**Waitress-shaped delivery robot for restaurants**

**Who and why**
- Restaurant chains that run their own robots and pay for the repairs.
- It carries dishes from kitchen to table, speaks, waits while the guest unloads, and returns. It should look like a friendly waitress with a lit face.

**Targets**
- 150 a year; a middle-priced product.
- Two trays, 5 kg on each. Each takes a 220 mm plate beside an 80 mm glass, and things 150 mm high. Dishes stand 650 to 1,100 mm above the floor.
- Half a litre spilt stays on the tray. The surface under the dishes lifts out for washing.
- At most 650 mm wide, 850 mm deep, 1,700 mm high and 70 kg empty.
- Turns on the spot within a 1,200 mm circle.
- 0.3 m/s among tables, 0.7 m/s on clear runs. With full trays it stops from 0.7 m/s within 300 mm.
- Climbs 1:12 ramps with full trays, on dry or freshly mopped tile.
- A 5-hour shift at 80 W average, from 24 V.

**Safety**
- At 0.3 m/s it stops before touching people, shoes or low objects in its way.
- The emergency stop works without the controller, in a standard 22 mm hole. Stopped, the robot holds on the ramp.
- One person can push it away with a flat battery.
- A guest leaning on the upper tray's front edge with 150 N lifts no wheel; 200 N bends nothing.

**Fits**
- Magnetic floor tape, 30 x 1.2 mm.
- Table cards on the floor, 85.6 x 54 mm, 13.56 MHz.
- Kitchen radio, 433 MHz.

**Service**
- The chain's caretakers reach batteries, fuses and control boards with hand tools, without taking the body off.

**Maker**
- A small-series machine builder. It has no fibre-laminating shop, and this volume won't pay for steel moulds.

The designer's answer:

**Standing up with the trays out front**

The trays decide this robot. A guest must reach them, so they hang well ahead of the body, and everything below has to hold them up. I set them 420 x 270 mm, with the front edge 457 mm ahead of the robot's upright axis. The hem is 566 mm across and the hatch stands 3 mm proud of its back, so the whole is 743 mm deep.

The turning circle places the drive wheels. With both on the upright axis, the farthest point is a tray corner: 2 x √(457² + 210²) = 1,006 mm. Wheels 183 mm farther back would give longer support in front, but the circle grows to 1,347 mm and misses the target. So it is two wheels in the middle, steered by their speed difference, and castors at both ends. Castors in front alone won't do, because the empty robot balances almost exactly over the axle.

I estimate 58 kg empty, hence 68 kg laden, with the centre of mass 46 mm ahead of the axle and 443 mm up. The front castors swivel at y = -203 and trail 23 mm, so they stand 180 mm ahead. The drive wheels press on the floor with 244 N together. A load on the tray's front edge then lifts the rear castors at (667 x 134 - 244 x 180) / 277 = 164 N. The batteries earn that figure: two 12 V, 22 Ah blocks of 6.3 kg stand behind the axle as ballast. On the axle line they would leave only 94 N.

**Six wheels on an uneven floor**

Six wheels fixed to one plate don't all touch. At the foot of a 1:12 ramp the front castors stand 15 mm up and the axle line rises 7.6 mm, so fixed drive wheels would hang in the air. Each drive wheel therefore sits in a milled aluminium carriage that slides on two 12 mm hardened rods, with 12 mm of droop and 8 mm of rise. The springs must be soft, or the pressure changes too much over that travel. With 2.2 mm wire and 13 coils the rate is 0.85 N/mm; squeezed from 148 to 98 mm, each gives 43 N. Two springs and the weight of the drive press each tyre down with 122 N, and still with 109 N at the ramp's foot.

For drive and brakes I round the laden mass up to 70 kg. The ramp asks 687/12 = 57 N, plus about 14 N of rolling drag: 71 N, or 2.25 N·m at each 127 mm wheel. The bought gearmotors give 2.8 N·m rated and 4.0 at the current limit. At 110 rpm they reach 0.73 m/s. The wheel hub runs in two 6004 bearings in the carriage, so the gearhead carries only torque.

**Stopping, and being pushed**

Stopping must not depend on software, so each motor has a spring-applied brake. Through the 27:1 gearhead it gives 2.7 N·m, or 85 N for the pair: 1.2 m/s², and 0.22 m from 0.73 m/s. One contact of the stop button drops the motor relay and the other the brakes' feed. Such brakes also lock a dead robot in the aisle. A T-handle on the skirt's back frees both through two cables, and a switch at each lever keeps the motors off meanwhile.

**A frame inside the figure**

The shells could carry the trays, but thin plastic under a constant load creeps, and every repair would then open the structure. Instead a 30 mm square steel mast stands on the decks with a shoulder bar across it, and a bent 20 x 3 mm S355 tube runs down inside each arm to the hand. I allow 4.6 kg for the tray frame. With full trays and 200 N on a front corner, the nearer arm carries about 122 N·m. The section modulus is 597 mm³, so the stress is 204 MPa against a yield of 355. The lower tray hangs from the upper one on two aluminium struts. Four bolts through the hands and a plug at each side release the whole rack.

The large shells are vacuum-formed ABS, 4 mm for the skirt and 3 mm elsewhere. Injection tools are out at 150 a year, and we can't laminate. Forming wants shapes that leave the tool, so skirt, torso, arms and head band split at or near their widest plane, and formed strips lap the long seams inside. Hands, neck, belt, ears and small mounts have undercuts and bosses; those are sintered from PA12 without tools. Plates and trays are laser-cut, and the trays folded from 2 mm aluminium. On each lies a silicone mat, and on that a polypropylene liner that lifts out.

**Eyes, leads and the way in**

Guide sensors hang 26 mm above the floor, front and rear, and the card reader 22 mm above it. Two ultrasonic sensors look out through holes of the loudspeaker's grille. Four infrared barrels look out under the hem, 11 mm above the floor. The front pair's beams slant by 33° and cross at the hem, so that they sweep the full width.

The main loom climbs the mast to a junction block behind the touch screen. A box at each side of the trays holds the touch pad with which a guest sends the robot home; the boxes' leads run inside the arms. The motor leads have slack for the suspension.

Assembly goes upward: castors, sensors and batteries on the chassis; the two drives with rods and springs; the middle deck with the boards; top deck and mast. With the power and stop buttons and both side boxes plugged in on loose leads, the bare base can run on tape before skirt, torso, arms, head and trays go on. A hatch in the skirt's back, held by four screws, opens to batteries, fuses, breaker and boards. Wheels and motors come out below.

**Against the brief**

Size is met at 566 x 743 x 1,531 mm, and turning at 1,006 mm. The wider hem that I ask for below makes it at most 650 wide and 457 + 325 + 3 = 785 deep, which still fits. The 58 kg is an estimate to be weighed. The dishes stand at 704 and 967 mm: met. A liner has 367 x 243 mm of flat floor, enough for plate and glass, and its 22 mm rim holds about 0.9 litre even on the ramp; slopping under braking is to be tested. Height for 150 mm things is met: the forearms pass over the lower tray's two rear corners, and leave about 155 mm there. With its dishes at 744 they would leave under 120, so that tray hangs 40 mm lower. The grille's middle is kept down at 630 mm, or the tray would cover the middle of the ultrasonic sensors' view.

The 5 kg per tray and both speeds are met by calculation. Stopping on the level takes 0.22 m dry, and 0.26 m wet if the tyres grip at 0.3, or 0.22 m with the longer springs below. It isn't shown until the brakes' delay is tested: 0.3 m leaves them 0.11 s, or 0.05 s wet. Down a 1:12 ramp it is missed from 0.7 m/s: the brakes have only 85 - 57 = 28 N to spare and need about 0.6 m. So the controller allows 0.7 m/s only for the length of level run that a floor card has announced. Elsewhere, and so on every ramp, it holds at most 0.3 m/s, from which the brakes need 0.11 m; on a wet ramp, where grip leaves 73 - 57 = 16 N, 0.2 m, to be tested. That is too far for a shoe or a low object, which the infrared sensors see only just ahead of the hem. So a card at the top of each ramp sets 0.1 m/s for the way down: 0.1² / (2 x 28/70) = 0.013 m, or 0.022 m wet. The ramp's grip is met dry, with 131 N at its foot, and missed wet, where 65 N faces 71. The springs must be 10 mm longer: (218 + 34) x 0.3 = 76 N. That is a narrow pass on a guessed grip of 0.3, so the climb is to be tested on mopped tile. These springs must wait until the front castors stand farther ahead: with the castors where they are, a lean would lift the rear ones at (667 x 134 - 278 x 180) / 277 = 142 N. Stopped, the robot holds there dry; wet, 65 N of grip against 57 leaves little, and the longer springs make it 76, to be tested too. But the front beams, 11 mm up, meet the slope 132 mm past its foot and would halt the robot: how to tell ramps from obstacles must be worked out before release. The shift needs 400 Wh. Drained in five hours, the batteries give about 85% of their 528, or 449: enough when new, to be tested. Aged to 80% they give 359, a miss, so they must be larger or be changed sooner.

People in the way: to be tested. No sensor looks sideways, where the trays' corners swing as it turns: one must be added at each side. Low objects: missed for narrow ones, and for those that lie under the beams. One 50 mm wide and dead ahead is seen 35 mm before the hem, and braking from 0.3 m/s alone takes 37. One 70 mm wide is seen at 51 mm, which leaves sensor and brakes 0.05 s: to be tested. Down a ramp at 0.1 m/s it is seen in time. But if the card at the ramp's top goes unread, the robot comes down at 0.3 m/s and needs 110 mm, or 200 wet, which is too far: reading these cards is to be tested. So a second front pair, set wider, must cross its beams 100 mm ahead of the hem, while the first keeps watch close in. Only the wider hem gives it room beside the castors. Whether things flatter than the beams' 11 mm must stop it too, I ask the buyer.

The stop circuit is met. Its hole is drawn at 22.25 mm, but the standard asks 22.3 to 22.7, so it must be opened to 22.5. With a flat battery the handle frees the wheels; the push that the gearheads then ask is to be tested. The 150 N lean isn't shown yet: on weights still estimated, 164 N is less than a tenth above it, in the middle of the edge and with the dishes centred on the trays. With their weight more than about 40 mm forward, or with the lean on a corner, a rear castor lifts sooner: missed there. The front castors must stand 20 mm farther ahead, which takes the wider hem and a little more rise for the drive wheels: (667 x 154 - 278 x 200) / 257 = 183 N with the longer springs. A corner stays missed even so: with 383 mm between front and rear castors, the rear pair keeps (183 - 150) x 257 / 383 = 22 N, too little to hold both down. So the rear castors must be lightly sprung, to follow the floor; to be tested. The arm tubes stand 200 N; the tray's edge, the nylon hands between tray and tubes, and the welds and screws at the shoulder are to be tested. Tape, card and radio types are matched; reading cards at speed is to be tested. Access is met, though the driver boards lie beyond the main board. Voice module, loudspeakers and the board that lights the face are in the model; how guests take to them is to be tested. Cost is not costed: parts and hours must be priced before release.

One weakness I can't accept: a sideways push at the shoulder tips the empty robot at an estimated 87 N. 58 kg can then fall on a child, so a hem of up to 650 mm must give drive wheels and castors a wider stance; the push it then stands is to be tested. That hem is still to be worked out, with all that waits for it: where the castors swing and how far the drive wheels rise, the longer springs, the second front pair of infrared sensors, and the springing of the rear castors. The model below has none of this yet, and all of it must be done before release. Two more stay open. Under braking the rear castors lift at about 1.5 m/s², little above the brakes' 1.2, so the brakes' greatest torque must be had from their maker and kept below that. And from rest it climbs only about a 1.5 mm lip, so door strips need rubber ramps, no steeper than 1:12 and at most 1 mm thick at the edge. They aren't in the model yet, and I ask the buyer whether they may be laid.

design.py (build123d, millimetres) builds the pieces and their assembly, and ends with product, the parts list, where each made piece names the folder of its shop programs. Part 1 of 4:

FILE: design.py
"""Restaurant waiter robot: a tape-guided waitress with two trays. It faces -y; its own left is +x."""
import math
from functools import cache

from build123d import *


# ---------------------------------------------------------------- sizes of the outside
WALL, SKIRT_WALL = 3, 4
BOND, LAP_BOND = 0.15, 0.05  # glue lines: in a seat, and under a strip or pad that is pressed on
SEAM = 0.1  # a trimmed edge stands back so far from its seam
PARTING = BOND / 2  # and so far where two halves are bonded
STRIP_T = 2
LINER = 1.5  # a printed sleeve keeps a lead off the edge of a steel plate
SLIP = 0.3  # play of printed and formed pieces that slide together

HEM_Z, BAND_Z, BAND_TOP, BAND_R, BAND_FOOT_R = 57, 15, 70, 276, 271  # the hem hides the running gear, and clears the foot of a 1:12 ramp
BELT_Z, BELT_TOP, BELT_LAP, BELT_EDGE = 833, 875, 18, 2
BELT_FOOT, BELT_HEAD = (111, 95), (108, 92)  # half axes
SKIRT = (
    (37, -283, 283, -283, 283, 2),
    (82, -283, 283, -283, 283, 2),
    (162, -278, 278, -278, 278, 2),
    (250, -269, 269, -268, 268, 2),
    (338, -256, 256, -253, 253, 2),
    (426, -239, 239, -234, 234, 2),
    (514, -218, 218, -210, 210, 2),
    (602, -191, 191, -180, 180, 2),
    (690, -159, 159, -145, 145, 2),
    (771, -127, 127, -111, 111, 2),
    (BELT_Z, -110, 110, -94, 94, 2),
    (857, -106, 106, -90, 90, 2),
)
GRILLE_Z, GRILLE_D, GRILLE_PITCH, GRILLE_HOLE = 630, 122, 8.5, 4
SONAR_X, SONAR_Z = 3 * GRILLE_PITCH, GRILLE_Z - 5 * GRILLE_PITCH  # two of its holes are the ports of the ultrasonic sensors, which ignore the fixed echo of the trays
HATCH_Z, HATCH_W, HATCH_H, HATCH_R, HATCH_LAP = 242, 300, 300, 15, 22  # service hatch to batteries, fuse, breaker and boards
HATCH_SCREWS = [(x * (HATCH_W + HATCH_LAP) / 2, HATCH_Z + z * 110) for x in (1, -1) for z in (1, -1)]
SOCKET_Z, SOCKET_HOLE = 440, 16.25  # charging socket
RELEASE_X, RELEASE_HOLE = -110, 10.25  # beside it, the handle that frees the brakes

NECK_Z, NECK_TOP, NECK_LAP, NECK_SPIGOT = 1218, 1299, 8, (73, 55)
TORSO = (
    (857, -105, 105, -89, 89, 2),
    (BELT_TOP, -104, 104, -88, 88, 2),
    (897, -105, 105, -88, 88, 2),
    (932, -112, 112, -91, 89, 2.1),
    (974, -126, 126, -98, 92, 2.3),
    (1027, -141, 141, -109, 95, 2.6),
    (1082, -149, 149, -111, 96, 2.6),
    (1122, -152, 152, -102, 94, 2.5),
    (1167, -154, 154, -85, 84, 2.3),
    (1187, -152, 152, -75, 75, 2.1),
    (1197, -144, 144, -70, 70, 2),
    (1202, -120, 120, -67, 68, 2),
    (1208, -100, 100, -64, 65, 2),
    (NECK_Z, -80, 80, -59, 60, 2),
    (1232, -66, 66, -55, 55, 2),
    (1257, -54, 54, -50, 50, 2),
    (1277, -49, 49, -48, 48, 2),
    (1312, -48, 48, -48, 48, 2),
)
SHOULDER_X = 147  # torso and arms are trimmed on this plane
ARMHOLE_X, ARMHOLE_CUTTER, ARMHOLE_STEPS = 154, 40, ((20, 1079, 1184), (29, 1096, 1168))  # half depth, height from and to; under the shoulders
CONSOLE_Y, CONSOLE_Z, CONSOLE_W, CONSOLE_H, CONSOLE_DRAFT = 101, 1065, 204, 194, 15  # flat on the back
SCREEN_Z, SCREEN_CUT, SCREEN_PITCH = 1090, (166, 108), (178, 100)
BUTTON_Z, BUTTON_X, BUTTON_HOLE, STOP_NOTCH, STOP_NOTCH_AT = 996, 38, 22.25, 3.2, 11.4  # the 22 mm panel hole of IEC 60947-5-1
WAIST_SCREW_Z, WAIST_SCREWS = BELT_TOP + 11, (25, 90, 155)  # degrees from +x, all behind

ARM_X, ELBOW_Z, FOREARM_RISE, WRIST_Y = 180, 813, 22, -280
ELBOW_R, LIMB_R, WRIST_R = 32, 31, 24
CUP_R, CUP_TOP, CUP_RIM, CROOK_R, CROOK_BEND = 37, 22, 3, 29, 36
UPPER_ARM = (  # from the elbow's centre; +x is outward
    (-31.5, -6, 6, -6, 6, 2),
    (-28, -15.5, 15.5, -15.5, 15.5, 2),
    (-20, -25, 25, -25, 25, 2),
    (-11, -30, 30, -30, 30, 2),
    (0, -ELBOW_R, ELBOW_R, -ELBOW_R, ELBOW_R, 2),
    (25, -ELBOW_R, ELBOW_R, -ELBOW_R, ELBOW_R, 2),
    (75, -LIMB_R, LIMB_R, -LIMB_R, LIMB_R, 2),
    (155, -LIMB_R, LIMB_R, -LIMB_R, LIMB_R, 2),
    (215, -29, 32, -37, 37, 2),
    (245, -32, 33, -41, 41, 2),
    (272, -41, 35, -44, 44, 2),
    (310, -50, 37, -47, 47, 2),
    (335, -51, 38, -47, 47, 2),
    (358, -47, 35, -42, 42, 2),
    (376, -42, 25, -29, 29, 2),
    (384, -31, 14, -16, 16, 2),
    (387, -10, 5, -5, 5, 2),
)
FOREARM = ((0, 30), (60, LIMB_R), (125, LIMB_R), (302, WRIST_R), (335, 23))  # length from the elbow, radius
HAND = (  # forward from the wrist; the last figure lifts the section from the core's axis
    (0, -25, 25, -27, 27, 2, -12),
    (30, -27, 26, -24, 24, 2.2, -3),
    (60, -33, 29, -21.5, 21.5, 2.5, 1.5),
    (110, -39, 29, -21.5, 21.5, 2.7, 2.5),
    (140, -39, 29, -19.5, 19.5, 2.7, 4.5),
    (158, -31, 24, -14, 14, 2.4, 9),
    (167, -18, 14, -8, 8, 2.1, 12),
    (170, -8, 7, -4.5, 4.5, 2, 12.5),
)
HAND_Z, HAND_BOLTS = 938, (-355, -400)
CORE_D, CORE_WALL, CORE_BEND, CORE_END = 20, 3, 40, -415  # S355 tube in each arm, for full trays and a guest's 200 N

HEAD_Z, HEAD_R = 1410, 121
FACE_R = HEAD_R - WALL - BOND  # the face band lies under crown and chin
FACE_LOW, FACE_HIGH = -84, 92  # this and the next sizes from the head's centre
CROWN_RIM_R, CROWN_PEAK_R = 95, 104  # in plan
CHIN_TOP, CHIN_NOTCH_R = -56, 93
WINDOW_Z, WINDOW_W, WINDOW_H, WINDOW_CORNER, WINDOW_LAP = -11, 154, 118, 40, 5
EAR_SEAT, EAR_X, EAR_R, EAR_TIP_R = 112, 130, 43, 40
EAR_ROOT_R, EAR_ROOT_DROP, EAR_BLEND = 49, 4.5, 6  # the ear's root flares into the head
EAR_HOLE = 60  # under each ear
CROWN_SCREWS, CROWN_SCREW_RISE = (30, 90, 150), 45  # degrees round and up
HEAD_SCREW_R, HEAD_SCREWS, HEAD_LOOM_Y, HEAD_LOOM_D = 30, (90, 210, 330), 29, 16  # the loom's plug passes
COLLAR = ((1232, 66, 55), (1257, 54, 50))  # height and half axes of the neck under the collar
BOW_Z, BOW_Y, BOW_T, BOW_LEAN = 1243, -63, 17, 12
BOW_WING = ((0, 20), (47, 38), (50, 6), (56, -24), (36, -40), (0, -21))
BOW_CREASES, CREASE_R, CREASE_FALL, KNOT_CREASES = (19, -17), 9, 4, (11, -2)  # two fan out over each wing, so many degrees up, and deepen; two cross the knot

TRAY_W, TRAY_L, TRAY_H, TRAY_T, TRAY_Y, TRAY_TIP = 420, 270, 31, 2, -322, 3  # 740 deep with the skirt
TRAY_Z = (697, 960)  # undersides; things 150 high pass under the forearms, in the lower tray's rear corners
RIM_SEAM_X, RIM_SEAM = 48, (0.6, 0.3)  # the fine upright seam in the lower tray's front: place, width and depth
RAIL_D, RAIL_X, RAIL_SPAN, RAIL_H, RAIL_BEND = 8, 199, 244, 42, 12
HANGER_T, STRUT_T, STRUT_EDGE, STRUT_TOP = 5, 12, 3, 889  # each hanger is a strut with rounded edges, thinned to a flat head and a tongue
SHOE_Y, SHOE_Z, SHOE_IN, SHOE_OUT = -392, TRAY_Z[0] + TRAY_H, 6, 12  # the shoe at its foot sits on the lower tray's rim, and stands so far in and out from the tray's side
SHOE_L, SHOE_TOP_L, SHOE_UP, SHOE_DOWN, SHOE_CORNER, SHOE_FLOOR = 120, 92, 22, 29, 6, 4  # heights from the rim
SHOE_BOLTS, SHOE_SINK = ((36, -14), (-36, -14)), (11, 7)  # through the tray's side, in counterbores
TONGUE_W, TONGUE_Z, TONGUE_SCREWS, TONGUE_WAY = 80, SHOE_Z + SHOE_FLOOR + 0.5, ((26, 13), (-26, 13)), 8.5  # the heads pass the inner cheek, and clamp the tongue to the outer one
HANGER = (  # y, z and the corner's radius
    (-284, 988, 8), (-432, 988, 8), (-432, 964, 8), (-386, 958, 22), (-386, 872, 160), (SHOE_Y - TONGUE_W / 2, 757, 20),
    (SHOE_Y - TONGUE_W / 2, TONGUE_Z, 5), (SHOE_Y + TONGUE_W / 2, TONGUE_Z, 5), (SHOE_Y + TONGUE_W / 2, 788, 100), (-310, 892, 70), (-310, 958, 20), (-284, 964, 8),
)
HANGER_TOP_SCREWS = ((-296, 977), (-420, 977))
HANGER_SCREWS = (*HANGER_TOP_SCREWS, *((SHOE_Y + y, SHOE_Z + z) for y, z in SHOE_BOLTS))
BOX_Y, BOX_Z, BOX_W, BOX_H, BOX_D, PAD_T = -348, 940, 66, 94, 29, 15
BOX_SCREWS = ((16, -34), (-16, -34))
PEEP = ((3, 21), (16, 21), (16, -5), (8, -5), (8, 13), (3, 13))  # outline of the sensor in the box's front
PEEP_DENT_AT, PEEP_DENT = (12, -9), (8, 10, 1)  # the shallow dent under it

LOW = (Align.CENTER, Align.CENTER, Align.MIN)
HIGH = (Align.CENTER, Align.CENTER, Align.MAX)
RING_POINTS = 28


# ---------------------------------------------------------------- sculpted bodies
def even(rows):
    """Rows at even steps, on curves that pass through the given ones and never overshoot them."""
    steps = [math.hypot(b[0] - a[0], max(abs(v - u) for u, v in zip(a[1:5], b[1:5]))) for a, b in zip(rows, rows[1:])]
    rates = [[(v - u) / h for u, v in zip(a, b)] for a, b, h in zip(rows, rows[1:], steps)]
    slopes = [rates[0], *([2 * p * q / (p + q) if p * q > 0 else 0 for p, q in zip(a, b)] for a, b in zip(rates, rates[1:])), rates[-1]]
    count = min(max(round(sum(steps) / 11), 20), 42) if sum(steps) < 700 else 24
    out = []
    for i in range(count):
        s, k = i * sum(steps) / (count - 1), 0
        while k < len(steps) - 1 and s > steps[k]:
            s, k = s - steps[k], k + 1
        t, h = s / steps[k], steps[k]
        out.append([(1 + 2 * t) * (1 - t) ** 2 * a + t * (1 - t) ** 2 * h * p + t * t * (3 - 2 * t) * b + t * t * (t - 1) * h * q for a, b, p, q in zip(rows[k], rows[k + 1], slopes[k], slopes[k + 1])])
    return out


def ring(z, x0, x1, y0, y1, n, lift=0):
    """Points round one section, which is deepest at x = 0 and widest at y = lift."""
    points = []
    for k in range(RING_POINTS):
        turn = 2 * math.pi * (k + 4.5) / RING_POINTS
        c, s = math.cos(turn), math.sin(turn)
        r = (abs(c) ** n + abs(s) ** n) ** (-1 / n)
        points.append(Vector(r * c * (x1 if c > 0 else -x0), lift + r * s * (y1 if s > 0 else -y0), z))
    return points


@cache
def skin(rows, inset=0):
    """A smooth solid through the rows, or the one that lies inset under its surface."""
    rings, wires = [ring(*row) for row in even(rows)], []
    for i, points in enumerate(rings):
        below, above = rings[max(i - 1, 0)], rings[min(i + 1, len(rings) - 1)]
        moved = [p - (points[(j + 1) % RING_POINTS] - points[j - 1]).cross(above[j] - below[j]).normalized() * inset for j, p in enumerate(points)]
        if i in (0, len(rings) - 1):
            level = sum(p.Z for p in moved) / RING_POINTS
            moved = [Vector(p.X, p.Y, level) for p in moved]
        wires.append(Wire([Edge.make_spline(moved, periodic=True, parameters=list(range(RING_POINTS + 1)))]))
    return Solid.make_loft(wires)


def slab(x=(-600, 600), y=(-600, 600), z=(-200, 1700)):
    """The room between planes, to which a shell is trimmed."""
    return Solid.make_box(x[1] - x[0], y[1] - y[0], z[1] - z[0], Plane((x[0], y[0], z[0])))


@cache
def hollow(form, wall):
    return form(0) - form(wall)


def trimmed(form, wall=WALL, **planes):
    """The part of a form's wall that lies between planes: one thermoformed shell."""
    return hollow(form, wall) & slab(**planes)


def seat(body, start, way):
    """The plane that touches a body where a ray from inside leaves it; its z points out."""
    point, normal = max(body.find_intersection_points(Axis(start, way)), key=lambda hit: (hit[0] - Vector(start)).dot(Vector(way)))
    normal = normal if normal.dot(Vector(way)) > 0 else -normal
    return Plane(point, x_dir=Vector(0, 0, 1).cross(normal), z_dir=normal)


def heading(turn, rise=0):
    """The direction so many degrees round from +x, and up."""
    turn, rise = math.radians(turn), math.radians(rise)
    return Vector(math.cos(turn) * math.cos(rise), math.sin(turn) * math.cos(rise), math.sin(rise))


def polar(radius, turns):
    return [(radius * heading(turn).X, radius * heading(turn).Y) for turn in turns]


def corners(x, y):
    return [(i * x, j * y) for i in (1, -1) for j in (1, -1)]


def pierce(planes, d, depth=12):
    """Drills the piece that is being built, square to each plane."""
    add([Solid.make_cylinder(d / 2, 2 * depth, plane.offset(-depth)) for plane in planes], mode=Mode.SUBTRACT, clean=False)


# ---------------------------------------------------------------- skirt
def skirt_form(inset=0):
    """At inset SKIRT_WALL it is the forming tool."""
    return skin(SKIRT, inset)


@cache
def band_form(inset=0):
    """The hem band's cone, which runs on past both its edges."""
    slope, run = (BAND_R - BAND_FOOT_R) / (HEM_Z - BAND_Z), 12
    with BuildPart() as form:
        with Locations(Location((0, 0, BAND_Z - run), (0, 0, 90))):
            Cone(BAND_FOOT_R - inset - run * slope, BAND_R - inset + 2 * run * slope, HEM_Z - BAND_Z + 3 * run, align=LOW)
    return form.part


@cache
def grille_seat():
    return seat(skin(SKIRT), (0, 0, GRILLE_Z), (0, -1, 0))


def skirt_point(x, z):
    """The point of the skirt's front at that width and height."""
    rows = even(SKIRT)
    low, high = next(pair for pair in zip(rows, rows[1:]) if pair[1][0] >= z)
    a, b = (low[k] + (high[k] - low[k]) * (z - low[0]) / (high[0] - low[0]) for k in (2, 4))
    return Vector(x, -b * math.sqrt(1 - (x / a) ** 2), z)


def front_seat(x, z):
    """The plane that touches the skirt's front there."""
    normal = (skirt_point(x + 1, z) - skirt_point(x - 1, z)).cross(skirt_point(x, z + 5) - skirt_point(x, z - 5))
    return Plane(skirt_point(x, z), x_dir=normal.cross(heading(0, 20)), z_dir=normal)


def sonar_faces():
    """Each ultrasonic sensor's nose is sealed to the wall, behind its hole."""
    return [front_seat(x, SONAR_Z).offset(-SKIRT_WALL - SLIP) for x in (SONAR_X, -SONAR_X)]


@cache
def grille_seats():
    """The loudspeaker's holes, in rows and columns."""
    count = int(GRILLE_D / 2 / GRILLE_PITCH)
    steps = [k * GRILLE_PITCH for k in range(-count, count + 1)]
    spots = [(x, z) for z in steps for x in steps if math.hypot(x, z) < GRILLE_D / 2]
    return [front_seat(x, GRILLE_Z + z) for x, z in spots]


@cache
def hatch_seats():
    return [seat(skin(SKIRT), (x, 0, z), (0, 1, 0)) for x, z in HATCH_SCREWS]


@cache
def socket_seat():
    return seat(skin(SKIRT), (0, 0, SOCKET_Z), (0, 1, 0))


@cache
def release_seat():
    return seat(skin(SKIRT), (RELEASE_X, 0, SOCKET_Z), (0, 1, 0))


def make_skirt_front():
    with BuildPart() as shell:
        add(trimmed(skirt_form, SKIRT_WALL, y=(-600, -PARTING), z=(HEM_Z, BELT_Z - SEAM)))
        pierce(grille_seats(), GRILLE_HOLE, 6)
    return shell.part


def hatch_outline(lap=0):
    with BuildSketch() as outline:
        with Locations((0, HATCH_Z)):
            RectangleRounded(HATCH_W + 2 * lap, HATCH_H + lap, HATCH_R + lap / 2)
    return outline.sketch


def make_skirt_back():
    with BuildPart() as shell:
        add(trimmed(skirt_form, SKIRT_WALL, y=(PARTING, 600), z=(HEM_Z, BELT_Z - SEAM)))
        extrude(Plane.XZ * hatch_outline(), amount=-400, mode=Mode.SUBTRACT)
        pierce(hatch_seats(), 4)
        pierce([socket_seat()], SOCKET_HOLE)
        pierce([release_seat()], RELEASE_HOLE)
    return shell.part


def make_hem_band():
    with BuildPart() as band:
        add(trimmed(band_form, z=(BAND_Z, BAND_TOP - SLIP)))
    return band.part


def hatch_form(inset=0):
    return skin(SKIRT, inset - WALL - 0.05)


def make_hatch():
    with BuildPart() as hatch:
        extrude(Plane.XZ * hatch_outline(HATCH_LAP), amount=-400)
        add(hatch_form(), mode=Mode.INTERSECT)
        add(hatch_form(WALL), mode=Mode.SUBTRACT)
        pierce(hatch_seats(), 4)
    return hatch.part


# ---------------------------------------------------------------- waist, torso and neck
@cache
def waist_seats():
    return [seat(skin(TORSO), (0, 0, WAIST_SCREW_Z), heading(turn)) for turn in WAIST_SCREWS]


def oval_loft(rows):
    """A straight-sided solid through ellipses: height, half width, half depth."""
    with BuildPart() as solid:
        for z, a, b in rows:
            with BuildSketch(Plane.XY.offset(z)):
                Ellipse(a, b)
        loft(ruled=True)
    return solid.part


def make_belt():
    """Its lower spigot is bonded in the skirt; the torso is screwed to the upper one."""
    (a, b), (c, d), t = BELT_FOOT, BELT_HEAD, 2
    spigot_a, spigot_b = TORSO[1][2] - WALL - SLIP, TORSO[1][4] - WALL - SLIP
    top = BELT_TOP + BELT_LAP
    with BuildPart() as belt:
        add(skin(SKIRT, SKIRT_WALL + BOND))
        add(slab(z=(BELT_Z - BELT_LAP, BELT_Z)), mode=Mode.INTERSECT)
        add(oval_loft([(BELT_Z, a, b), (BELT_TOP, c, d)]))
        fillet(belt.faces().sort_by(Axis.Z)[-1].edges(), BELT_EDGE)
        add(oval_loft([(BELT_TOP, spigot_a, spigot_b), (top - 1, spigot_a, spigot_b), (top, spigot_a - 1, spigot_b - 1)]))
        inside = [(BELT_Z - BELT_LAP, a - 3, b - 3), (BELT_Z + t, a - 8, b - 8), (BELT_Z + 2 * t, a - t, b - t), (BELT_TOP - 2 * t, c - t, d - t), (BELT_TOP - t, spigot_a - t, spigot_b - t), (top, spigot_a - t, spigot_b - t)]
        add(oval_loft(inside), mode=Mode.SUBTRACT)
        for plane in waist_seats():  # bosses for the inserts
            with Locations(plane.offset(-WALL - 1.5)):
                Cylinder(6, 10, align=HIGH)
            with Locations(plane):
                Cylinder(2.5, WALL + 10, align=HIGH, mode=Mode.SUBTRACT)
    return belt.part


@cache
def torso_form(inset=0):
    with BuildPart() as form:
        add(skin(TORSO, inset))
        add(console_form(inset))
    return form.part


def console_form(inset):
    with BuildPart() as console:
        for y in (35, CONSOLE_Y - inset):
            grow = (CONSOLE_Y - y) * math.tan(math.radians(CONSOLE_DRAFT)) - inset / math.cos(math.radians(CONSOLE_DRAFT))
            with BuildSketch(Plane.XZ.offset(-y)):
                with Locations((0, CONSOLE_Z)):
                    RectangleRounded(CONSOLE_W + 2 * grow, CONSOLE_H + 2 * grow, 20 + grow)
        loft()
        fillet(console.faces().sort_by(Axis.Y)[-1].edges(), 7 - inset)
    return console.part


def torso_half(y):
    with BuildPart() as half:
        add(trimmed(torso_form, x=(-SHOULDER_X, SHOULDER_X), y=y, z=(BELT_TOP + SEAM, NECK_Z - SEAM)))
        for depth, low, high in ARMHOLE_STEPS:  # the armholes, cut back to a full wall
            with BuildSketch(Plane.XZ):
                with Locations([(side * ARMHOLE_X, (low + high) / 2) for side in (1, -1)]):
                    SlotOverall(high - low, ARMHOLE_CUTTER, rotation=90)
            extrude(amount=depth, both=True, mode=Mode.SUBTRACT)
    return half.part


def make_torso_front():
    return torso_half((-600, -PARTING))


def screen_outline():
    with BuildSketch() as outline:
        with Locations((0, SCREEN_Z)):
            RectangleRounded(*SCREEN_CUT, 6)
    return outline.sketch


def on_console(x, z):
    return Plane((x, CONSOLE_Y, z), x_dir=(-1, 0, 0), z_dir=(0, 1, 0))


SCREEN_SEATS = [on_console(x, SCREEN_Z + z) for x, z in corners(SCREEN_PITCH[0] / 2, SCREEN_PITCH[1] / 2)]
BUTTON_SEATS = [on_console(x, BUTTON_Z) for x in (BUTTON_X, -BUTTON_X)]
NOTCH_SEAT = on_console(-BUTTON_X, BUTTON_Z + STOP_NOTCH_AT)


def make_torso_back():
    with BuildPart() as shell:
        add(torso_half((PARTING, 600)))
        extrude(Plane.XZ * screen_outline(), amount=-200, mode=Mode.SUBTRACT)
        pierce(SCREEN_SEATS, 4, 6)
        pierce([NOTCH_SEAT], STOP_NOTCH, 6)
        pierce(BUTTON_SEATS, BUTTON_HOLE, 6)
        pierce(waist_seats(), 4.5, 6)
    return shell.part


def head_holes():
    """The three screws and the loom that pass from the mast into the head."""
    with BuildSketch() as holes:
        with Locations(polar(HEAD_SCREW_R, HEAD_SCREWS)):
            Circle(2.75)
        with Locations((0, -HEAD_LOOM_Y)):
            Circle(HEAD_LOOM_D / 2)
    return holes.sketch


def make_neck():
    a, b = NECK_SPIGOT
    with BuildPart() as neck:
        add(skin(TORSO))
        add(slab(z=(NECK_Z, NECK_TOP - SEAM)), mode=Mode.INTERSECT)
        add(oval_loft([(NECK_Z - NECK_LAP, a - 1, b - 1), (NECK_Z, a, b)]))  # spigot in the torso
        add(oval_loft([(NECK_Z - NECK_LAP, a - 3, b - 3), (NECK_Z + 4, a - 2, b - 2), (1232, 63, 53), (1244, 57, 50), (1257, 52, 48), (1277, 47, 46), (NECK_TOP - WALL, 46, 46)]), mode=Mode.SUBTRACT)
        with Locations((0, -HEAD_LOOM_Y, NECK_TOP - WALL)):
            Cylinder(HEAD_LOOM_D / 2 + LINER - SLIP, SHIM_T + PLATE_T + 1, align=HIGH)
        extrude(Plane.XY.offset(NECK_TOP) * head_holes(), amount=-WALL - SHIM_T - PLATE_T - 1, mode=Mode.SUBTRACT)
    return neck.part


def bow():
    """Wings and knot, lying on their backs."""
    with BuildPart() as wings:
        with BuildSketch() as outline:
            Polygon(*[(-x, y) for x, y in BOW_WING], *BOW_WING[-2:0:-1], align=None)
            fillet(outline.vertices().filter_by(lambda v: v.Y > 30), 8)
            fillet(outline.vertices().filter_by(lambda v: v.Y < 10 and abs(v.X) > 30), 14)
        extrude(amount=BOW_T)
        fillet(wings.faces().sort_by(Axis.Z)[-1].edges(), 7)
        for turn in (*BOW_CREASES, *(180 - turn for turn in BOW_CREASES)):
            with Locations(Plane((0, 0, BOW_T + CREASE_R), x_dir=heading(turn, 90 - CREASE_FALL), z_dir=heading(turn, -CREASE_FALL))):
                Cylinder(CREASE_R, 70, align=LOW, mode=Mode.SUBTRACT)
        with BuildSketch():  # hollow backs
            with Locations((30, 0), (-30, 0)):
                RectangleRounded(32, 44, 8)
        extrude(amount=BOW_T - 6, mode=Mode.SUBTRACT)
    with BuildPart() as knot:
        with Locations((0, 0, -11)):
            Box(21, 46, BOW_T + 16, align=LOW)
        fillet(knot.edges(), 8)
        with Locations([Location((0, y, BOW_T + 4 + CREASE_R / 2), (0, 90, 0)) for y in KNOT_CREASES]):
            Cylinder(CREASE_R / 2, 30, rotation=(0, 0, 180), mode=Mode.SUBTRACT)
    return wings.part + knot.part


def make_bow_tie():
    with BuildPart() as tie:
        add(oval_loft([(z, a + WALL, b + WALL) for z, a, b in COLLAR]))
        with Locations(Location((0, BOW_Y, BOW_Z), (90 - BOW_LEAN, 0, 0))):
            add(bow())
        add(oval_loft([(NECK_Z - 5, 90, 63), *((z, a + BOND, b + BOND) for z, a, b in COLLAR), (NECK_TOP, 52, 51)]), mode=Mode.SUBTRACT)
    return tie.part


# ---------------------------------------------------------------- arms, about the elbow's centre
ARM_SEAT = SHOULDER_X + SLIP - ARM_X
FOREARM_WAY = heading(270, FOREARM_RISE)
FOREARM_PLANE = Plane((0, 0, 0), x_dir=(1, 0, 0), z_dir=FOREARM_WAY)


@cache
def forearm(inset):
    with BuildPart() as limb:
        with BuildSketch(Plane.XZ):
            with BuildLine():
                side = [(r - inset, s) for s, r in FOREARM]
                Spline(side[:2], tangents=((0.03, 1), (0, 1)))
                Line(side[1:3])
                Spline(side[2:], tangents=((0, 1), (-0.03, 1)))
                Polyline(side[-1], (0, side[-1][1]), (0, 0), side[0])
            make_face()
        revolve(axis=Axis.Z)
    return FOREARM_PLANE * Rot(0, 0, 60) * limb.part


@cache
def arm_form(inset=0):
    """Upper arm and forearm, blended in the crook by a length of ring."""
    sweep_angle = 90 + FOREARM_RISE
    start = CROOK_BEND * math.tan(math.radians(sweep_angle / 2))
    with BuildPart() as form:
        with BuildSketch(Plane.XY.offset(start)):
            with Locations(Rot(0, 0, 90)):
                Circle(CROOK_R - inset)
        revolve(axis=Axis((0, -CROOK_BEND, start), (-1, 0, 0)), revolution_arc=sweep_angle)
        add(skin(UPPER_ARM, inset))
        add(forearm(inset))
    return form.part


@cache
def arm_half(inner):
    with BuildPart() as half:
        add(trimmed(arm_form, x=(ARM_SEAT, -PARTING) if inner else (PARTING, 60), y=(WRIST_Y + SEAM, 100)))
    return half.part


def mirrored(shape):
    """The right-hand piece to a left-hand one."""
    with BuildPart() as other:
        add(shape.mirror(Plane.YZ))
    return other.part


def make_left_arm_outer():
    return arm_half(False)


def make_left_arm_inner():
    return arm_half(True)


def make_right_arm_outer():
    return mirrored(arm_half(False))


def make_right_arm_inner():
    return mirrored(arm_half(True))


def make_elbow_cup():
    with BuildPart() as cup:
        with BuildSketch(Plane.XZ):
            with BuildLine():
                RadiusArc((0, -CUP_R), (CUP_R, 0), -CUP_R)
                Polyline((CUP_R, 0), (CUP_R, CUP_TOP), (0, CUP_TOP), (0, -CUP_R))
            make_face()
        revolve(axis=Axis.Z)
        split(bisect_by=FOREARM_PLANE.offset(-1), keep=Keep.BOTTOM)
        fillet([edge for face in cup.faces().filter_by(GeomType.PLANE) for edge in face.edges()], CUP_RIM)
        add(skin(UPPER_ARM, -BOND), mode=Mode.SUBTRACT)
    return cup.part


@cache
def make_left_hand():
    """Origin at the wrist, on the level of the core."""
    palm, forward = TRAY_Z[1] - HAND_Z, Plane((0, 0, 0), x_dir=(1, 0, 0), z_dir=(0, -1, 0))
    bolts = [(0, y - WRIST_Y) for y in HAND_BOLTS]
    with BuildPart() as room:
        add(forward * skin(HAND, 2.5))
        add(slab(y=(-155, -WALL), z=(-60, palm - 2.5)), mode=Mode.INTERSECT)
        with Locations(bolts):  # posts between the tray and the core
            Cylinder(8, 80, mode=Mode.SUBTRACT)
    with BuildPart() as hand:
        add(forward * skin(HAND))
        split(bisect_by=Plane.XY.offset(palm), keep=Keep.BOTTOM)
        add(room.part, mode=Mode.SUBTRACT)
        with BuildSketch(forward):  # way in for the core and the side box's lead
            with Locations((0, -11)):
                Circle(20)
        extrude(amount=WALL + 1, mode=Mode.SUBTRACT)
        with BuildSketch(forward):  # the play lies under the core, so that the bolts clamp solid
            with Locations((0, -SLIP)):
                Circle(CORE_D / 2 + SLIP)
        extrude(amount=WRIST_Y - CORE_END + 2, mode=Mode.SUBTRACT)
        with Locations([(x, y, palm) for x, y in bolts]):
            Hole(2.75, palm)
        with BuildSketch(Plane.YZ.offset(CORE_D / 2)):  # the lead is laid in this notch as the hand goes on
            with Locations((0, LEAD_Z - HAND_Z)):
                SlotCenterToCenter(2 * (WRIST_Y - LEAD_Y), LEAD_NOTCH)
        extrude(amount=30, mode=Mode.SUBTRACT)
    return hand.part


def make_right_hand():
    return mirrored(make_left_hand())


# ---------------------------------------------------------------- strips behind the seams
ARM_STRIP = 24
STRIPS = {  # the shell's form and wall, the strip's two ends, a direction out of the shell, and the strip's width
    "skirt": (skirt_form, SKIRT_WALL, (278, 0, 92), (110, 0, 810), (1, 0, 0), 48),
    "torso": (lambda inset: skin(TORSO, inset), WALL, (102, 0, 899), (144, 0, 1072), (1, 0, 0), 36),
    "upper arm": (lambda inset: skin(UPPER_ARM, inset), WALL, (0, -28, 62), (0, -43, 340), (0, -1, 0), ARM_STRIP),
    "forearm": (forearm, WALL, *((FOREARM_PLANE * Pos(0, r, s)).position for r, s in ((28, 62), (21, 285))), FOREARM_PLANE.y_dir, ARM_STRIP),
}


def strip_plane(name):
    """A strip's own frame: x runs along the seam, and z out of the shell."""
    start, end, out = (Vector(v) for v in STRIPS[name][2:5])
    along = (end - start).normalized()
    return Plane((start + end) / 2, x_dir=along, z_dir=along.cross(out).cross(along))


def strip_size(name):
    _, _, start, end, _, width = STRIPS[name]
    return round((Vector(end) - Vector(start)).length), width


def strip_form(name, inset=0):
    """The room inside the shell; at inset STRIP_T it is the forming tool."""
    form, wall, *_ = STRIPS[name]
    return strip_plane(name).to_local_coords(form(wall + LAP_BOND + inset))


@cache
def seam_strip(name):
    with BuildPart() as strip:
        with Locations((0, 0, -ARM_STRIP / 2)):
            Box(*strip_size(name), 80, align=LOW)
        add(strip_form(name), mode=Mode.INTERSECT)
        add(strip_form(name, STRIP_T), mode=Mode.SUBTRACT)
    return strip.part


def make_skirt_strip():
    return seam_strip("skirt")


def make_torso_strip():
    return seam_strip("torso")


def make_mirrored_torso_strip():
    return mirrored(seam_strip("torso"))


def make_upper_arm_strip():
    return seam_strip("upper arm")


def make_mirrored_arm_strip():
    return mirrored(seam_strip("upper arm"))


def make_forearm_strip():
    return seam_strip("forearm")


# ---------------------------------------------------------------- head, about its centre
def ball(radius):
    with BuildPart() as solid:
        Sphere(radius, rotation=(0, 0, 135))
    return solid.part


def window_outline(lap=0):
    with BuildSketch() as outline:
        with Locations((0, WINDOW_Z)):
            RectangleRounded(WINDOW_W + 2 * lap, WINDOW_H + 2 * lap, WINDOW_CORNER + lap)
    return outline.sketch


def ear_outline():
    with BuildSketch(Plane.YZ) as outline:
        Circle(EAR_HOLE / 2)
    return outline.sketch


def band_half(y):
    with BuildPart() as half:
        add(ball(FACE_R))
        add(slab((SEAM - EAR_SEAT, EAR_SEAT - SEAM), y, (FACE_LOW, FACE_HIGH)), mode=Mode.INTERSECT)
        add(ball(FACE_R - WALL), mode=Mode.SUBTRACT)
        extrude(ear_outline(), amount=FACE_R, both=True, mode=Mode.SUBTRACT)
    return half.part


CROWN_SEATS = [Plane(heading(turn, CROWN_SCREW_RISE) * HEAD_R, z_dir=heading(turn, CROWN_SCREW_RISE)) for turn in CROWN_SCREWS]


def make_face_band():
    with BuildPart() as band:
        add(band_half((-200, -PARTING)))
        extrude(Plane.XZ * window_outline(), amount=200, mode=Mode.SUBTRACT)
    return band.part


def make_back_band():
    with BuildPart() as band:
        add(band_half((PARTING, 200)))
        pierce(CROWN_SEATS, 4)
    return band.part


WINDOW_R = FACE_R - WALL - BOND


def make_window():
    with BuildPart() as window:
        extrude(Plane.XZ * window_outline(WINDOW_LAP), amount=200)
        add(ball(WINDOW_R), mode=Mode.INTERSECT)
        add(ball(WINDOW_R - WALL), mode=Mode.SUBTRACT)
    return window.part


def crown_outline():
    """In plan: round, and drawn forward over the window."""
    with BuildSketch() as outline:
        with BuildLine():
            left, right = polar(CROWN_RIM_R, (312, 228))
            ThreePointArc(left, (0, CROWN_RIM_R), right)
            ThreePointArc(right, (0, -CROWN_PEAK_R), left)
        make_face()
    return outline.sketch


def make_crown():
    with BuildPart() as crown:
        extrude(crown_outline(), amount=200)
        add(ball(HEAD_R), mode=Mode.INTERSECT)
        add(ball(HEAD_R - WALL), mode=Mode.SUBTRACT)
        pierce(CROWN_SEATS, 4)
    return crown.part


def chin_form(inset=0):
    """A bowl with a flat floor for the neck."""
    with BuildPart() as form:
        add(ball(HEAD_R - inset))
        split(bisect_by=Plane.XY.offset(NECK_TOP - HEAD_Z + inset))
    return form.part


def chin_notch():
    """In plan: what is cut from the chin's rim under the window."""
    with BuildSketch() as outline:
        with BuildLine():
            left, right = polar(CHIN_NOTCH_R, (302, 238))
            out_left, out_right = polar(112, (329, 211))
            ThreePointArc(right, (0, -CHIN_NOTCH_R), left)
            Polyline(left, out_left, (out_left[0], -125), (out_right[0], -125), out_right, right)
        make_face()
    return outline.sketch


def make_chin():
    with BuildPart() as chin:
        add(chin_form())
        split(bisect_by=Plane.XY.offset(CHIN_TOP), keep=Keep.BOTTOM)
        add(chin_form(WALL), mode=Mode.SUBTRACT)
        extrude(chin_notch(), amount=-200, mode=Mode.SUBTRACT)
        extrude(head_holes(), amount=-200, mode=Mode.SUBTRACT)
    return chin.part


def make_ear():
    """Along z from the flat on the face band; it holds a small loudspeaker."""
    top, spigot = EAR_X - EAR_SEAT, EAR_HOLE / 2 - SLIP
    with BuildPart() as ear:
        with BuildSketch(Plane.XZ) as section:
            Polygon((0, top), (0, top - 2), (18, top - 2), (18, top - 4), (20 + SLIP, top - 4), (20 + SLIP, top - 7), (23, top - 7), (23, top - 2), (EAR_TIP_R - 3, top - 2), (EAR_TIP_R - 1, 2.5), (spigot - 2.5, 2.5), (spigot - 2.5, -3), (spigot - 0.7, -3), (spigot, -2), (spigot, 0), (38, 0), (EAR_R, -2), (EAR_ROOT_R, -EAR_ROOT_DROP), (EAR_ROOT_R, 1 - EAR_ROOT_DROP), (EAR_R, 0), (EAR_TIP_R, top), align=None)
            fillet(section.vertices().sort_by_distance((EAR_R, 0))[0], EAR_BLEND)
            fillet(section.vertices().group_by(Axis.Y)[-1].sort_by(Axis.X)[-1], 3)
        revolve(axis=Axis.Z)
        with Locations((0, 0, top)):  # sound holes
            with Locations((0, 0), *polar(7, range(0, 360, 60)), *polar(14, range(0, 360, 30))):
                Hole(1.25, 3)
    return ear.part


# ---------------------------------------------------------------- trays
TRAY_BEND, RIM_BREAK = 2, 0.4  # inside radius, and the chamfer on both edges of the rim and down the four corners
RAIL_FEET = corners(RAIL_X, RAIL_SPAN / 2)
TRAY_BOLTS = [(side * ARM_X, y - TRAY_Y) for side in (1, -1) for y in HAND_BOLTS]


def channel(width, height, t, r):
    """The section of a strip with both edges bent up, standing on y = 0."""
    with BuildSketch() as section:
        with Locations((0, height)):
            RectangleRounded(width, 2 * height, r + t)
            RectangleRounded(width - 2 * t, 2 * (height - t), r, mode=Mode.SUBTRACT)
            Rectangle(width, height, align=(Align.CENTER, Align.MIN), mode=Mode.SUBTRACT)
    return section.sketch


def tray(level, floor_holes):
    corner = TRAY_T + TRAY_BEND
    with BuildPart() as pan:
        extrude(Plane.XZ * channel(TRAY_W, TRAY_H, TRAY_T, TRAY_BEND), amount=TRAY_L / 2 - corner, both=True)
        extrude(Plane.YZ * channel(TRAY_L, TRAY_H, TRAY_T, TRAY_BEND), amount=TRAY_W / 2 - corner, both=True)
        with Locations([(x, y, corner + 1) for x, y in corners(TRAY_W / 2 - corner / 2, (TRAY_L - TRAY_T) / 2)]):  # front and back cover the corners
            Box(corner, TRAY_T, TRAY_H - corner - 1, align=LOW)
        fillet(pan.edges().filter_by(Axis.Y).filter_by(lambda e: e.length < 2 * TRAY_T and e.center().Z > TRAY_H - 1 and abs(e.center().X) > TRAY_W / 2 - 1), TRAY_TIP)
        for plane, width, reach in ((Plane.XZ, TRAY_W, TRAY_L / 2 - corner), (Plane.YZ, TRAY_L, TRAY_W / 2)):
            with BuildSketch(plane):
                with Locations([(side * (width / 2 - inset), TRAY_H) for side in (1, -1) for inset in (0, TRAY_T)]):
                    RegularPolygon(RIM_BREAK, 4)
            extrude(amount=reach, both=True, mode=Mode.SUBTRACT)
        with BuildSketch():
            with Locations(corners(TRAY_W / 2, TRAY_L / 2)):
                RegularPolygon(RIM_BREAK, 4)
        extrude(amount=TRAY_H, mode=Mode.SUBTRACT)
        with Locations(RAIL_FEET):
            Hole(2.25)
        for spot in floor_holes:
            with Locations(spot):
                Hole(2.75)
        with BuildSketch(Plane.YZ):
            with Locations([(y - TRAY_Y, z - level) for y, z in HANGER_SCREWS if level < z < level + TRAY_H]):
                Circle(2.75)
        extrude(amount=TRAY_W, both=True, mode=Mode.SUBTRACT)
    return pan.part


def make_upper_tray():
    return tray(TRAY_Z[1], TRAY_BOLTS)


def make_lower_tray():
    with BuildPart() as pan:
        add(tray(TRAY_Z[0], []))
        with Locations((RIM_SEAM_X, -TRAY_L / 2, TRAY_T + TRAY_BEND)):
            Box(*RIM_SEAM, TRAY_H, align=(Align.CENTER, Align.MIN, Align.MIN), mode=Mode.SUBTRACT)
    return pan.part


MAT_T = 3


def make_tray_mat():
    """Non-slip mat"""
    with BuildPart() as mat:
        with BuildSketch():
            RectangleRounded(2 * RAIL_X - RAIL_D - 4, TRAY_L - 12, 8)
            with Locations(TRAY_BOLTS):
                Circle(5.5, mode=Mode.SUBTRACT)
        extrude(amount=MAT_T)
    return mat.part


PAN_W, PAN_L, PAN_H, PAN_T, PAN_CORNER, PAN_EDGE, PAN_DRAFT = 382, 258, 22, 1.6, 20, 8, 5  # a liner lies on each mat: it holds what is spilt, and lifts out to be washed


def liner_form(inset=0):
    """It runs on past the liner's rim; at inset PAN_T it is the forming tool."""
    with BuildPart() as form:
        with BuildSketch(Plane.XY.offset(inset)):
            RectangleRounded(PAN_W - 2 * inset, PAN_L - 2 * inset, PAN_CORNER - inset)
        extrude(amount=2 * PAN_H, taper=-PAN_DRAFT)
        fillet(form.faces().sort_by(Axis.Z)[0].edges(), PAN_EDGE - inset)
    return form.part


def make_tray_liner():
    with BuildPart() as liner:
        add(trimmed(liner_form, PAN_T, z=(-1, PAN_H)))
    return liner.part


RAIL_TAP = 10


def make_tray_rail():
    with BuildPart() as rail:
        with BuildLine():
            FilletPolyline((0, -RAIL_SPAN / 2, 0), (0, -RAIL_SPAN / 2, RAIL_H), (0, RAIL_SPAN / 2, RAIL_H), (0, RAIL_SPAN / 2, 0), radius=RAIL_BEND)
        with BuildSketch(Plane((0, -RAIL_SPAN / 2, 0))):
            Circle(RAIL_D / 2)
        sweep()
        with Locations((0, -RAIL_SPAN / 2), (0, RAIL_SPAN / 2)):
            add(turned(*tapped_end(4, RAIL_TAP, 0.7), (0, 0)), mode=Mode.SUBTRACT)
    return rail.part


LEAD_Y, LEAD_Z, LEAD_NOTCH = -293, 927, 6  # the side box's lead leaves the hand behind the hanger
BOX_SOCKET_X, BOX_SOCKET_HOLE = 15, 8.2  # and plugs into the box's back


STRUT_ENDS = (SHOE_Z + SHOE_UP - BOX_Z, STRUT_TOP - BOX_Z)  # the shoulder that stands on the shoe, and the one under the side box
HANGER_HOLES = {
    5.5: [(y - BOX_Y, z - BOX_Z) for y, z in HANGER_TOP_SCREWS],
    4.5: [*BOX_SCREWS, *((SHOE_Y + y - BOX_Y, SHOE_Z + z - BOX_Z) for y, z in TONGUE_SCREWS)],
}


def hanger_outline():
    with BuildSketch() as outline:
        Polygon(*[(y - BOX_Y, z - BOX_Z) for y, z, _ in HANGER], align=None)
        for y, z, radius in HANGER:
            fillet(outline.vertices().sort_by_distance((y - BOX_Y, z - BOX_Z))[0], radius)
    return outline.sketch


def make_hanger():
    """Drawn flat: x runs back along the robot and y up, from the side box's centre."""
    low, high = STRUT_ENDS
    with BuildPart() as hanger:
        extrude(hanger_outline(), amount=STRUT_T / 2, both=True)
        fillet([edge for face in hanger.faces().filter_by(Plane.XY) for edge in face.edges()], STRUT_EDGE)
        with BuildSketch(Plane.YZ):  # head and tongue
            with Locations([(0, side * (HANGER_T + STRUT_T) / 2) for side in (1, -1)]):
                with Locations((high, 0)):
                    RectangleRounded(TRAY_L, STRUT_T, STRUT_EDGE, align=(Align.MIN, Align.CENTER))
                with Locations((low, 0)):
                    Rectangle(SHOE_UP, STRUT_T, align=(Align.MAX, Align.CENTER))
        extrude(amount=TRAY_L, both=True, mode=Mode.SUBTRACT)
        for d, spots in HANGER_HOLES.items():
            with Locations(spots):
                Hole(d / 2)
    return hanger.part


def shoe_outline():
    side = [(SHOE_L / 2, -SHOE_DOWN), (SHOE_L / 2, 0), (SHOE_TOP_L / 2, SHOE_UP)]
    with BuildSketch() as outline:
        Polygon(*side, *[(-x, y) for x, y in reversed(side)], align=None)
        fillet(outline.vertices(), SHOE_CORNER)
    return outline.sketch


def make_hanger_shoe():
    """From the outer edge of the lower tray's rim: x runs along it, y up and z outward."""
    with BuildPart() as shoe:
        extrude(Plane.XY.offset(-SHOE_IN) * shoe_outline(), amount=SHOE_IN + SHOE_OUT)
        fillet(shoe.faces().sort_by(Axis.Z)[-1].edges(), STRUT_EDGE)
        Box(2 * SHOE_L, 2 * SHOE_DOWN, SHOE_IN, align=(Align.CENTER, Align.MAX, Align.MAX), mode=Mode.SUBTRACT)  # rebate for the tray's side
        with Locations((0, SHOE_FLOOR, HANGER_T)):  # slot for the tongue
            Box(2 * SHOE_L, SHOE_UP, HANGER_T + SLIP, align=(Align.CENTER, Align.MIN, Align.MAX), mode=Mode.SUBTRACT)
        with Locations([(x, y, SHOE_OUT) for x, y in SHOE_BOLTS]):
            CounterBoreHole(2.75, SHOE_SINK[0] / 2, SHOE_SINK[1])
        with Locations(TONGUE_SCREWS):
            Hole(2)
            Cylinder(TONGUE_WAY / 2, SHOE_IN, align=HIGH, mode=Mode.SUBTRACT)
    return shoe.part


BOX_WALL, PEEP_L, PAD_SPIGOT = 2.5, 16, 5


def peep_outline(grow=0):
    with BuildSketch() as outline:
        Polygon(*PEEP[::-1], align=None)
        if grow:
            offset(amount=grow, kind=Kind.INTERSECTION)
    return outline.sketch


@cache
def make_left_side_box():
    """Open outward, toward +x, where the touch pad closes it."""
    with BuildPart() as box:
        with BuildSketch(Plane.YZ):
            RectangleRounded(BOX_W, BOX_H, 6)
        extrude(amount=BOX_D)
        with BuildSketch(Plane.YZ.offset(BOX_WALL)):
            RectangleRounded(BOX_W - 2 * BOX_WALL, BOX_H - 2 * BOX_WALL, 6 - BOX_WALL)
        extrude(amount=BOX_D, mode=Mode.SUBTRACT)
        with Locations([Location((0, y, z), (0, 90, 0)) for y, z in BOX_SCREWS]):
            Cylinder(5.5, 11, align=LOW)
            Cylinder(2.5, 11, align=LOW, mode=Mode.SUBTRACT)
        with Locations(Location((BOX_SOCKET_X, BOX_W / 2, LEAD_Z - BOX_Z), (-90, 0, 0))):
            Hole(BOX_SOCKET_HOLE / 2, BOX_WALL)
        with BuildSketch(Plane.XZ.offset(BOX_W / 2)):
            with Locations(PEEP_DENT_AT):
                Rectangle(*PEEP_DENT[:2])
        extrude(amount=-PEEP_DENT[2], mode=Mode.SUBTRACT)
        extrude(Plane.XZ.offset(BOX_W / 2 - BOX_WALL - 1) * Pos(0, SLIP) * peep_outline(SLIP), amount=BOX_WALL + 1, dir=(0, -1, 0), mode=Mode.SUBTRACT)  # the sensor is bonded on its sill
    return box.part


def make_right_side_box():
    return mirrored(make_left_side_box())


def make_touch_pad():
    with BuildPart() as pad:
        with BuildSketch(Plane.YZ):
            RectangleRounded(BOX_W, BOX_H, 6)
        extrude(amount=PAD_T)
        chamfer(pad.faces().sort_by(Axis.X)[-1].edges(), 1)
        with BuildSketch(Plane.YZ):
            RectangleRounded(BOX_W - 2 * (BOX_WALL + SLIP), BOX_H - 2 * (BOX_WALL + SLIP), 6 - BOX_WALL)
        extrude(amount=-PAD_SPIGOT)
    return pad.part


def make_tray_sensor():
    with BuildPart() as sensor:
        extrude(Plane.XZ * peep_outline(), amount=PEEP_L / 2, both=True)
    return sensor.part

CHASSIS_Z, CHASSIS_T, CHASSIS_R = 70, 10, 270
FLOOR = CHASSIS_Z + CHASSIS_T
RING_T, RING_R, RING_IN_R = 6, SKIRT[0][2] - SKIRT_WALL - LAP_BOND, 245
RING_SCREWS = polar(254, (37, 143, 217, 323))
RING_BAY_W, RING_BAY_R = 260, 265  # the ring passes the batteries as the skirt is lowered
HEM_SCREW_R, HEM_BRACKETS = 255, range(30, 360, 60)  # degrees round, between the castors
HEM_BRACKET_W, HEM_BRACKET_H, HEM_BRACKET_T, HEM_BRACKET_TOE = 28, 44, 4, 8
PILLAR_D, PILLAR_L, PILLAR_TAP = 16, 190, 20
LOWER_PILLARS, UPPER_PILLARS = corners(146, 106), corners(98, 98)
DECK_T, MIDDLE_R, TOP_R = 3, 228, 168
MIDDLE_Z = FLOOR + PILLAR_L
TOP_Z = MIDDLE_Z + DECK_T + PILLAR_L
GROMMET_HOLE, GROMMET_BORE = 35, 28
WAYS, WAY_HOLE, WAY_BORE = ((130, 56), (-130, 56), (0, -54)), 22, 17  # grommets for the leads of the sensors under the chassis: left, right, front
MIDDLE_GROMMETS, TOP_GROMMET = (*WAYS, (0, 0)), (0, 120)
CABLE_CLIP_ARM, CABLE_CLIP = 10, Location((72, 140, CHASSIS_Z), (0, 180, 0))  # it holds up the rear guide sensor's lead
EARTH_AT = (-195, 60)  # on the middle deck

WHEEL_D, WHEEL_W, TRACK, WHEEL_WEB, TYRE_T = 127, 32, 420, 9, 11
WELL_IN, WELL_OUT, WELL_END = 5, 16, 6  # room round each wheel in the chassis; the wheel clears its hub's pilot after 11 outward
AXLE_Z, BUMP, DROOP = WHEEL_D / 2, 8, 12  # the foot of a 1:12 ramp takes 7.6 of the droop, and its top as much of the bump
MOTOR_X, GEARHEAD, GEARHEAD_L, MOTOR_D, MOTOR_L = 152, 60, 40, 56, 68
TAIL_D, TAIL_L = 44, 26  # the cap over brake and encoder
LEVER_L, LEVER_T, LEVER_SWING, ABUTMENT = 26, 2.5, 30, 36  # the brake's hand release on the cap's end, and the height of its cable's abutment
LEVER_AT = -GEARHEAD_L - MOTOR_L - TAIL_L - SLIP - LEVER_T / 2
RELEASE_PULL = 2 * LEVER_L * math.sin(math.radians(LEVER_SWING / 2))
RELEASE_L, RELEASE_THREAD, RELEASE_OUTLET = 56, 14, 4  # the handle's body: behind the panel, through it, and its two cables from its axis
RELEASE_STEM, RELEASE_NIPPLE = 28, 1.5  # the handle's stem ends so far behind the panel; the two wires are swaged into it, so far from its axis
MOTOR_PILOT, MOTOR_SHAFT, MOTOR_SHAFT_L = 36, 10, 28
MOTOR_SCREWS = polar(35, (45, 135, 225, 315))  # gearhead flange 60, four M5 on a 70 circle
KEY, KEY_L, KEY_AT, KEY_FLOOR = 3, 16, 17, 3.2  # DIN 6885 A
BEARING_BORE, BEARING_D, BEARING_W, BEARING_AT = 20, 42, 12, 8  # two 6004, from the motor's face
BEARING_SEAT = BEARING_D - 0.02  # N7
BORE_GROOVE, BORE_GROOVE_W, SHAFT_GROOVE, SHAFT_GROOVE_W = 44.5, 1.85, 19, 1.3  # DIN 472 42 and DIN 471 20
CLIP_AT = BEARING_AT + 2 * BEARING_W
CARRIAGE_T, STEM, YOKE, CARRIAGE_FILLET, MOTOR_TAP = 38, 32, 68, 7, 12
HUB_START, HUB_COLLAR, FLANGE_AT, FLANGE_D, FLANGE_T, HUB_PILOT, HUB_PILOT_L = 4, 26, 40, 50, 7, 22, 6
WHEEL_SCREWS = polar(19, (45, 135, 225, 315))
ROD_D, ROD_Y, ROD_TAP, ROD_CHAMFER = 12, 52, 20, 0.8  # hardened shaft, h6
BUSH_D, BUSH_L, BUSH_PLAY, BUSH_SPACER = 21, 30, 0.04, (20, 14, 6)  # two LM12UU on each rod, in an H7 bore
BUSH_SHOULDER, ROD_WAY = 3, 14  # the bore's floor, and the rod's way through it
SEAT_T, SEAT_PILOT, SEAT_SPIGOT = 2, 3, 5  # a spring's seat: its flange, its pilot in the bore, its spigot in the spring
BUSH_STACK = 2 * BUSH_L + BUSH_SPACER[2]
STOP_D, STOP_T, UPPER_STOP_BORE = 18, 4, 13  # 3.8 clear of the coils all round
YOKE_Z, YOKE_H = FLOOR + STOP_T + DROOP, BUSH_SHOULDER + BUSH_STACK + SEAT_PILOT
SPRING_Z, SPRING_TOP = YOKE_Z + YOKE_H + SEAT_T, MIDDLE_Z - SEAT_T
UPPER_STOP_Z = SPRING_Z + SEAT_SPIGOT + BUMP
# Soft springs, far preloaded: 43 N each as fitted and 32 N at full droop, so that each tyre presses with 122 N, and with 109 N at a ramp's foot
SPRING_D, SPRING_WIRE, SPRING_COILS, SPRING_FREE, SPRING_L = 30, 2.2, 13, 148, SPRING_TOP - SPRING_Z
RODS = [(side * (MOTOR_X + CARRIAGE_T / 2), side * y) for side in (1, -1) for y in (ROD_Y, -ROD_Y)]
# The front pair of castors stands far forward, under the trays' overhang, and the rear pair wide apart; all swing clear inside the hem band.
FRONT_CASTOR, REAR_CASTOR = (80, -203), (148, 160)
CASTORS = [(side * x, y) for x, y in (FRONT_CASTOR, REAR_CASTOR) for side in (1, -1)]
CASTOR_PITCH, CASTOR_D, CASTOR_TRAIL = 48, 50, 23  # plate 60 x 60, four M6 on 48 x 48
CASTOR_SCREWS = [(x + u, y + v) for x, y in CASTORS for u, v in corners(CASTOR_PITCH / 2, CASTOR_PITCH / 2)]

BATTERY_L, BATTERY_W, BATTERY_H, BATTERY_FRONT = 181, 77, 167, 80  # the 12 V 22 Ah case; both stand far back, against the trays' overhang
BATTERIES = [BATTERY_FRONT + BATTERY_W * k for k in (0.5, 1.5)]
BATTERY_PLACES = [Location((0, y, FLOOR), (0, 0, turn)) for y, turn in zip(BATTERIES, (180, 0))]  # their posts lie along the far edges, 131 apart
TERMINAL_X, TERMINAL_Y, TERMINAL_SUNK, TERMINAL_D, TERMINAL_H = 78, 27, 6, 12, 4  # plus is at -x
BOOT_D, BOOT_H, BOOT_NOSE, BOOT_LEAD = 18, 16, 12, 9
BOOTS = [Location((side * TERMINAL_X, TERMINAL_Y, BATTERY_H - TERMINAL_SUNK - TERMINAL_H), (0, 0, 90 - 90 * side)) for side in (-1, 1)]  # on a battery: plus, minus
FUSE_SIZE, FUSE_AT = (22, 16, 34), Pos(-BATTERY_L / 2, 25, 100)  # on the battery's end, under its plus post
SHEET_T, SHEET_R = 2, 2  # brackets and their inside radius
STRAP_W, STRAP_PLAY, STRAP_END, STRAP_SCREW = 25, 3.5, 118, 108
FOAM_L, FOAM_T, FOAM_SQUEEZE = 130, 6, 2  # under each strap
STRAP_H = BATTERY_H + FOAM_T - FOAM_SQUEEZE
CLIP_W, CLIP_FOOT, CLIP_H, CLIP_SCREW, CLIP_SLOT, CLIP_X = 24, 24, 30, 15, 9.5, 35  # the slots set the clips against the batteries
CLIPS = [Location((side * CLIP_X, y, FLOOR), (0, 0, turn)) for y, turn in ((BATTERY_FRONT, 180), (BATTERY_FRONT + 2 * BATTERY_W, 0)) for side in (1, -1)]
CLIPS += [Location((side * BATTERY_L / 2, BATTERY_FRONT + BATTERY_W, FLOOR), (0, 0, -90 * side)) for side in (1, -1)]
CLIP_SCREWS = [tuple((place * Pos(0, CLIP_SCREW)).position)[:2] for place in CLIPS] + [(side * STRAP_SCREW, y) for y in BATTERIES for side in (1, -1)]

GUIDE_Y, GUIDE_Z, GUIDE_SIZE, GUIDE_SCREW_X = (-122, 148), 36, (150, 24, 20), 45
GUIDE_BRACKET_W, GUIDE_FLANGE, GUIDE_LEG, GUIDE_FIX, GUIDE_SLOT, GUIDE_WAY = 120, 26, 46, (40, 16), 12, 10
GUIDES = [Location((0, y, CHASSIS_Z), (0, 180, 0)) for y in GUIDE_Y]  # front, rear
GUIDE_FIXINGS = [tuple((guide * Pos(side * GUIDE_FIX[0], GUIDE_FIX[1])).position)[:2] for guide in GUIDES for side in (1, -1)]

EYE_Z, EYE_LENS, EYE_TIP = 11, 5, 3.5  # infrared beams run under the hem, at the height of a shoe's sole; the lens is in the barrel's side, so far above its tip
EYE_D, EYE_L, EYE_PLAIN, EYE_HOLE, EYE_NUT = 12, 78, 30, 12.5, (17, 4)  # M12 x 1, upright through the chassis between two nuts; lengths from the lens
# A pair ahead and a pair astern, close behind the hem band, so that their beams spread clear of its edge and of every castor's swing.
# The beams cross at the band or beyond it, and so sweep the robot's whole width as it moves
FRONT_EYE, REAR_EYE, EYE_SQUINT = (26, -228), (106, 222), 33
EYE_SPOTS = [(side * x, y) for side in (1, -1) for x, y in (FRONT_EYE, REAR_EYE)]
EYES = [Location((x, y, EYE_Z), (0, 0, math.copysign(90 + math.copysign(EYE_SQUINT, x), y))) for x, y in EYE_SPOTS]

LUG_T, LUG_L, DECK = 3, 14, MIDDLE_Z + DECK_T
READER_DROP, READER_STUD, READER_TAP = 20, 8, 10  # two M4 spacers hold the reader near the cards, and its aerial away from the aluminium
CHASSIS_CASES = {  # bought units on the chassis, each as a case with two lugs: length, width, height and place
    "Card reader": (108, 78, 28, Location((0, 79, CHASSIS_Z - READER_DROP), (0, 180, 0))),
    "Link socket": (40, 24, 24, Location((136, 152, FLOOR), (0, 0, 90))),
    "Pack socket": (40, 24, 24, Location((-136, 152, FLOOR), (0, 0, 90))),
}
DECK_CASES = {  # the like on the middle deck, behind the hatch
    "Breaker": (40, 26, 36, Location((-100, 155, DECK), (0, 0, 90))),
    "Minus block": (40, 20, 20, Location((-128, 142, DECK), (0, 0, 90))),
    "Relay": (30, 30, 34, Location((0, 66, DECK))),
    "Charge diode": (36, 24, 20, Location((110, 172, DECK))),
}
MODULES = {
    "Converter": (74, 50, 26, Location((-60, -150, DECK))),
    "Voice module": (60, 40, 20, Location((128, 135, DECK))),
    "Radio module": (50, 30, 16, Location((60, -150, DECK))),
}
CASES = CHASSIS_CASES | DECK_CASES
UNITS = CASES | MODULES
PCB_T, STANDOFF = 1.6, 10
MAIN_AT, MAIN_SIZE, MAIN_HOLES = (0, 158), (150, 90), corners(69, 39)  # on the middle deck, just inside the hatch
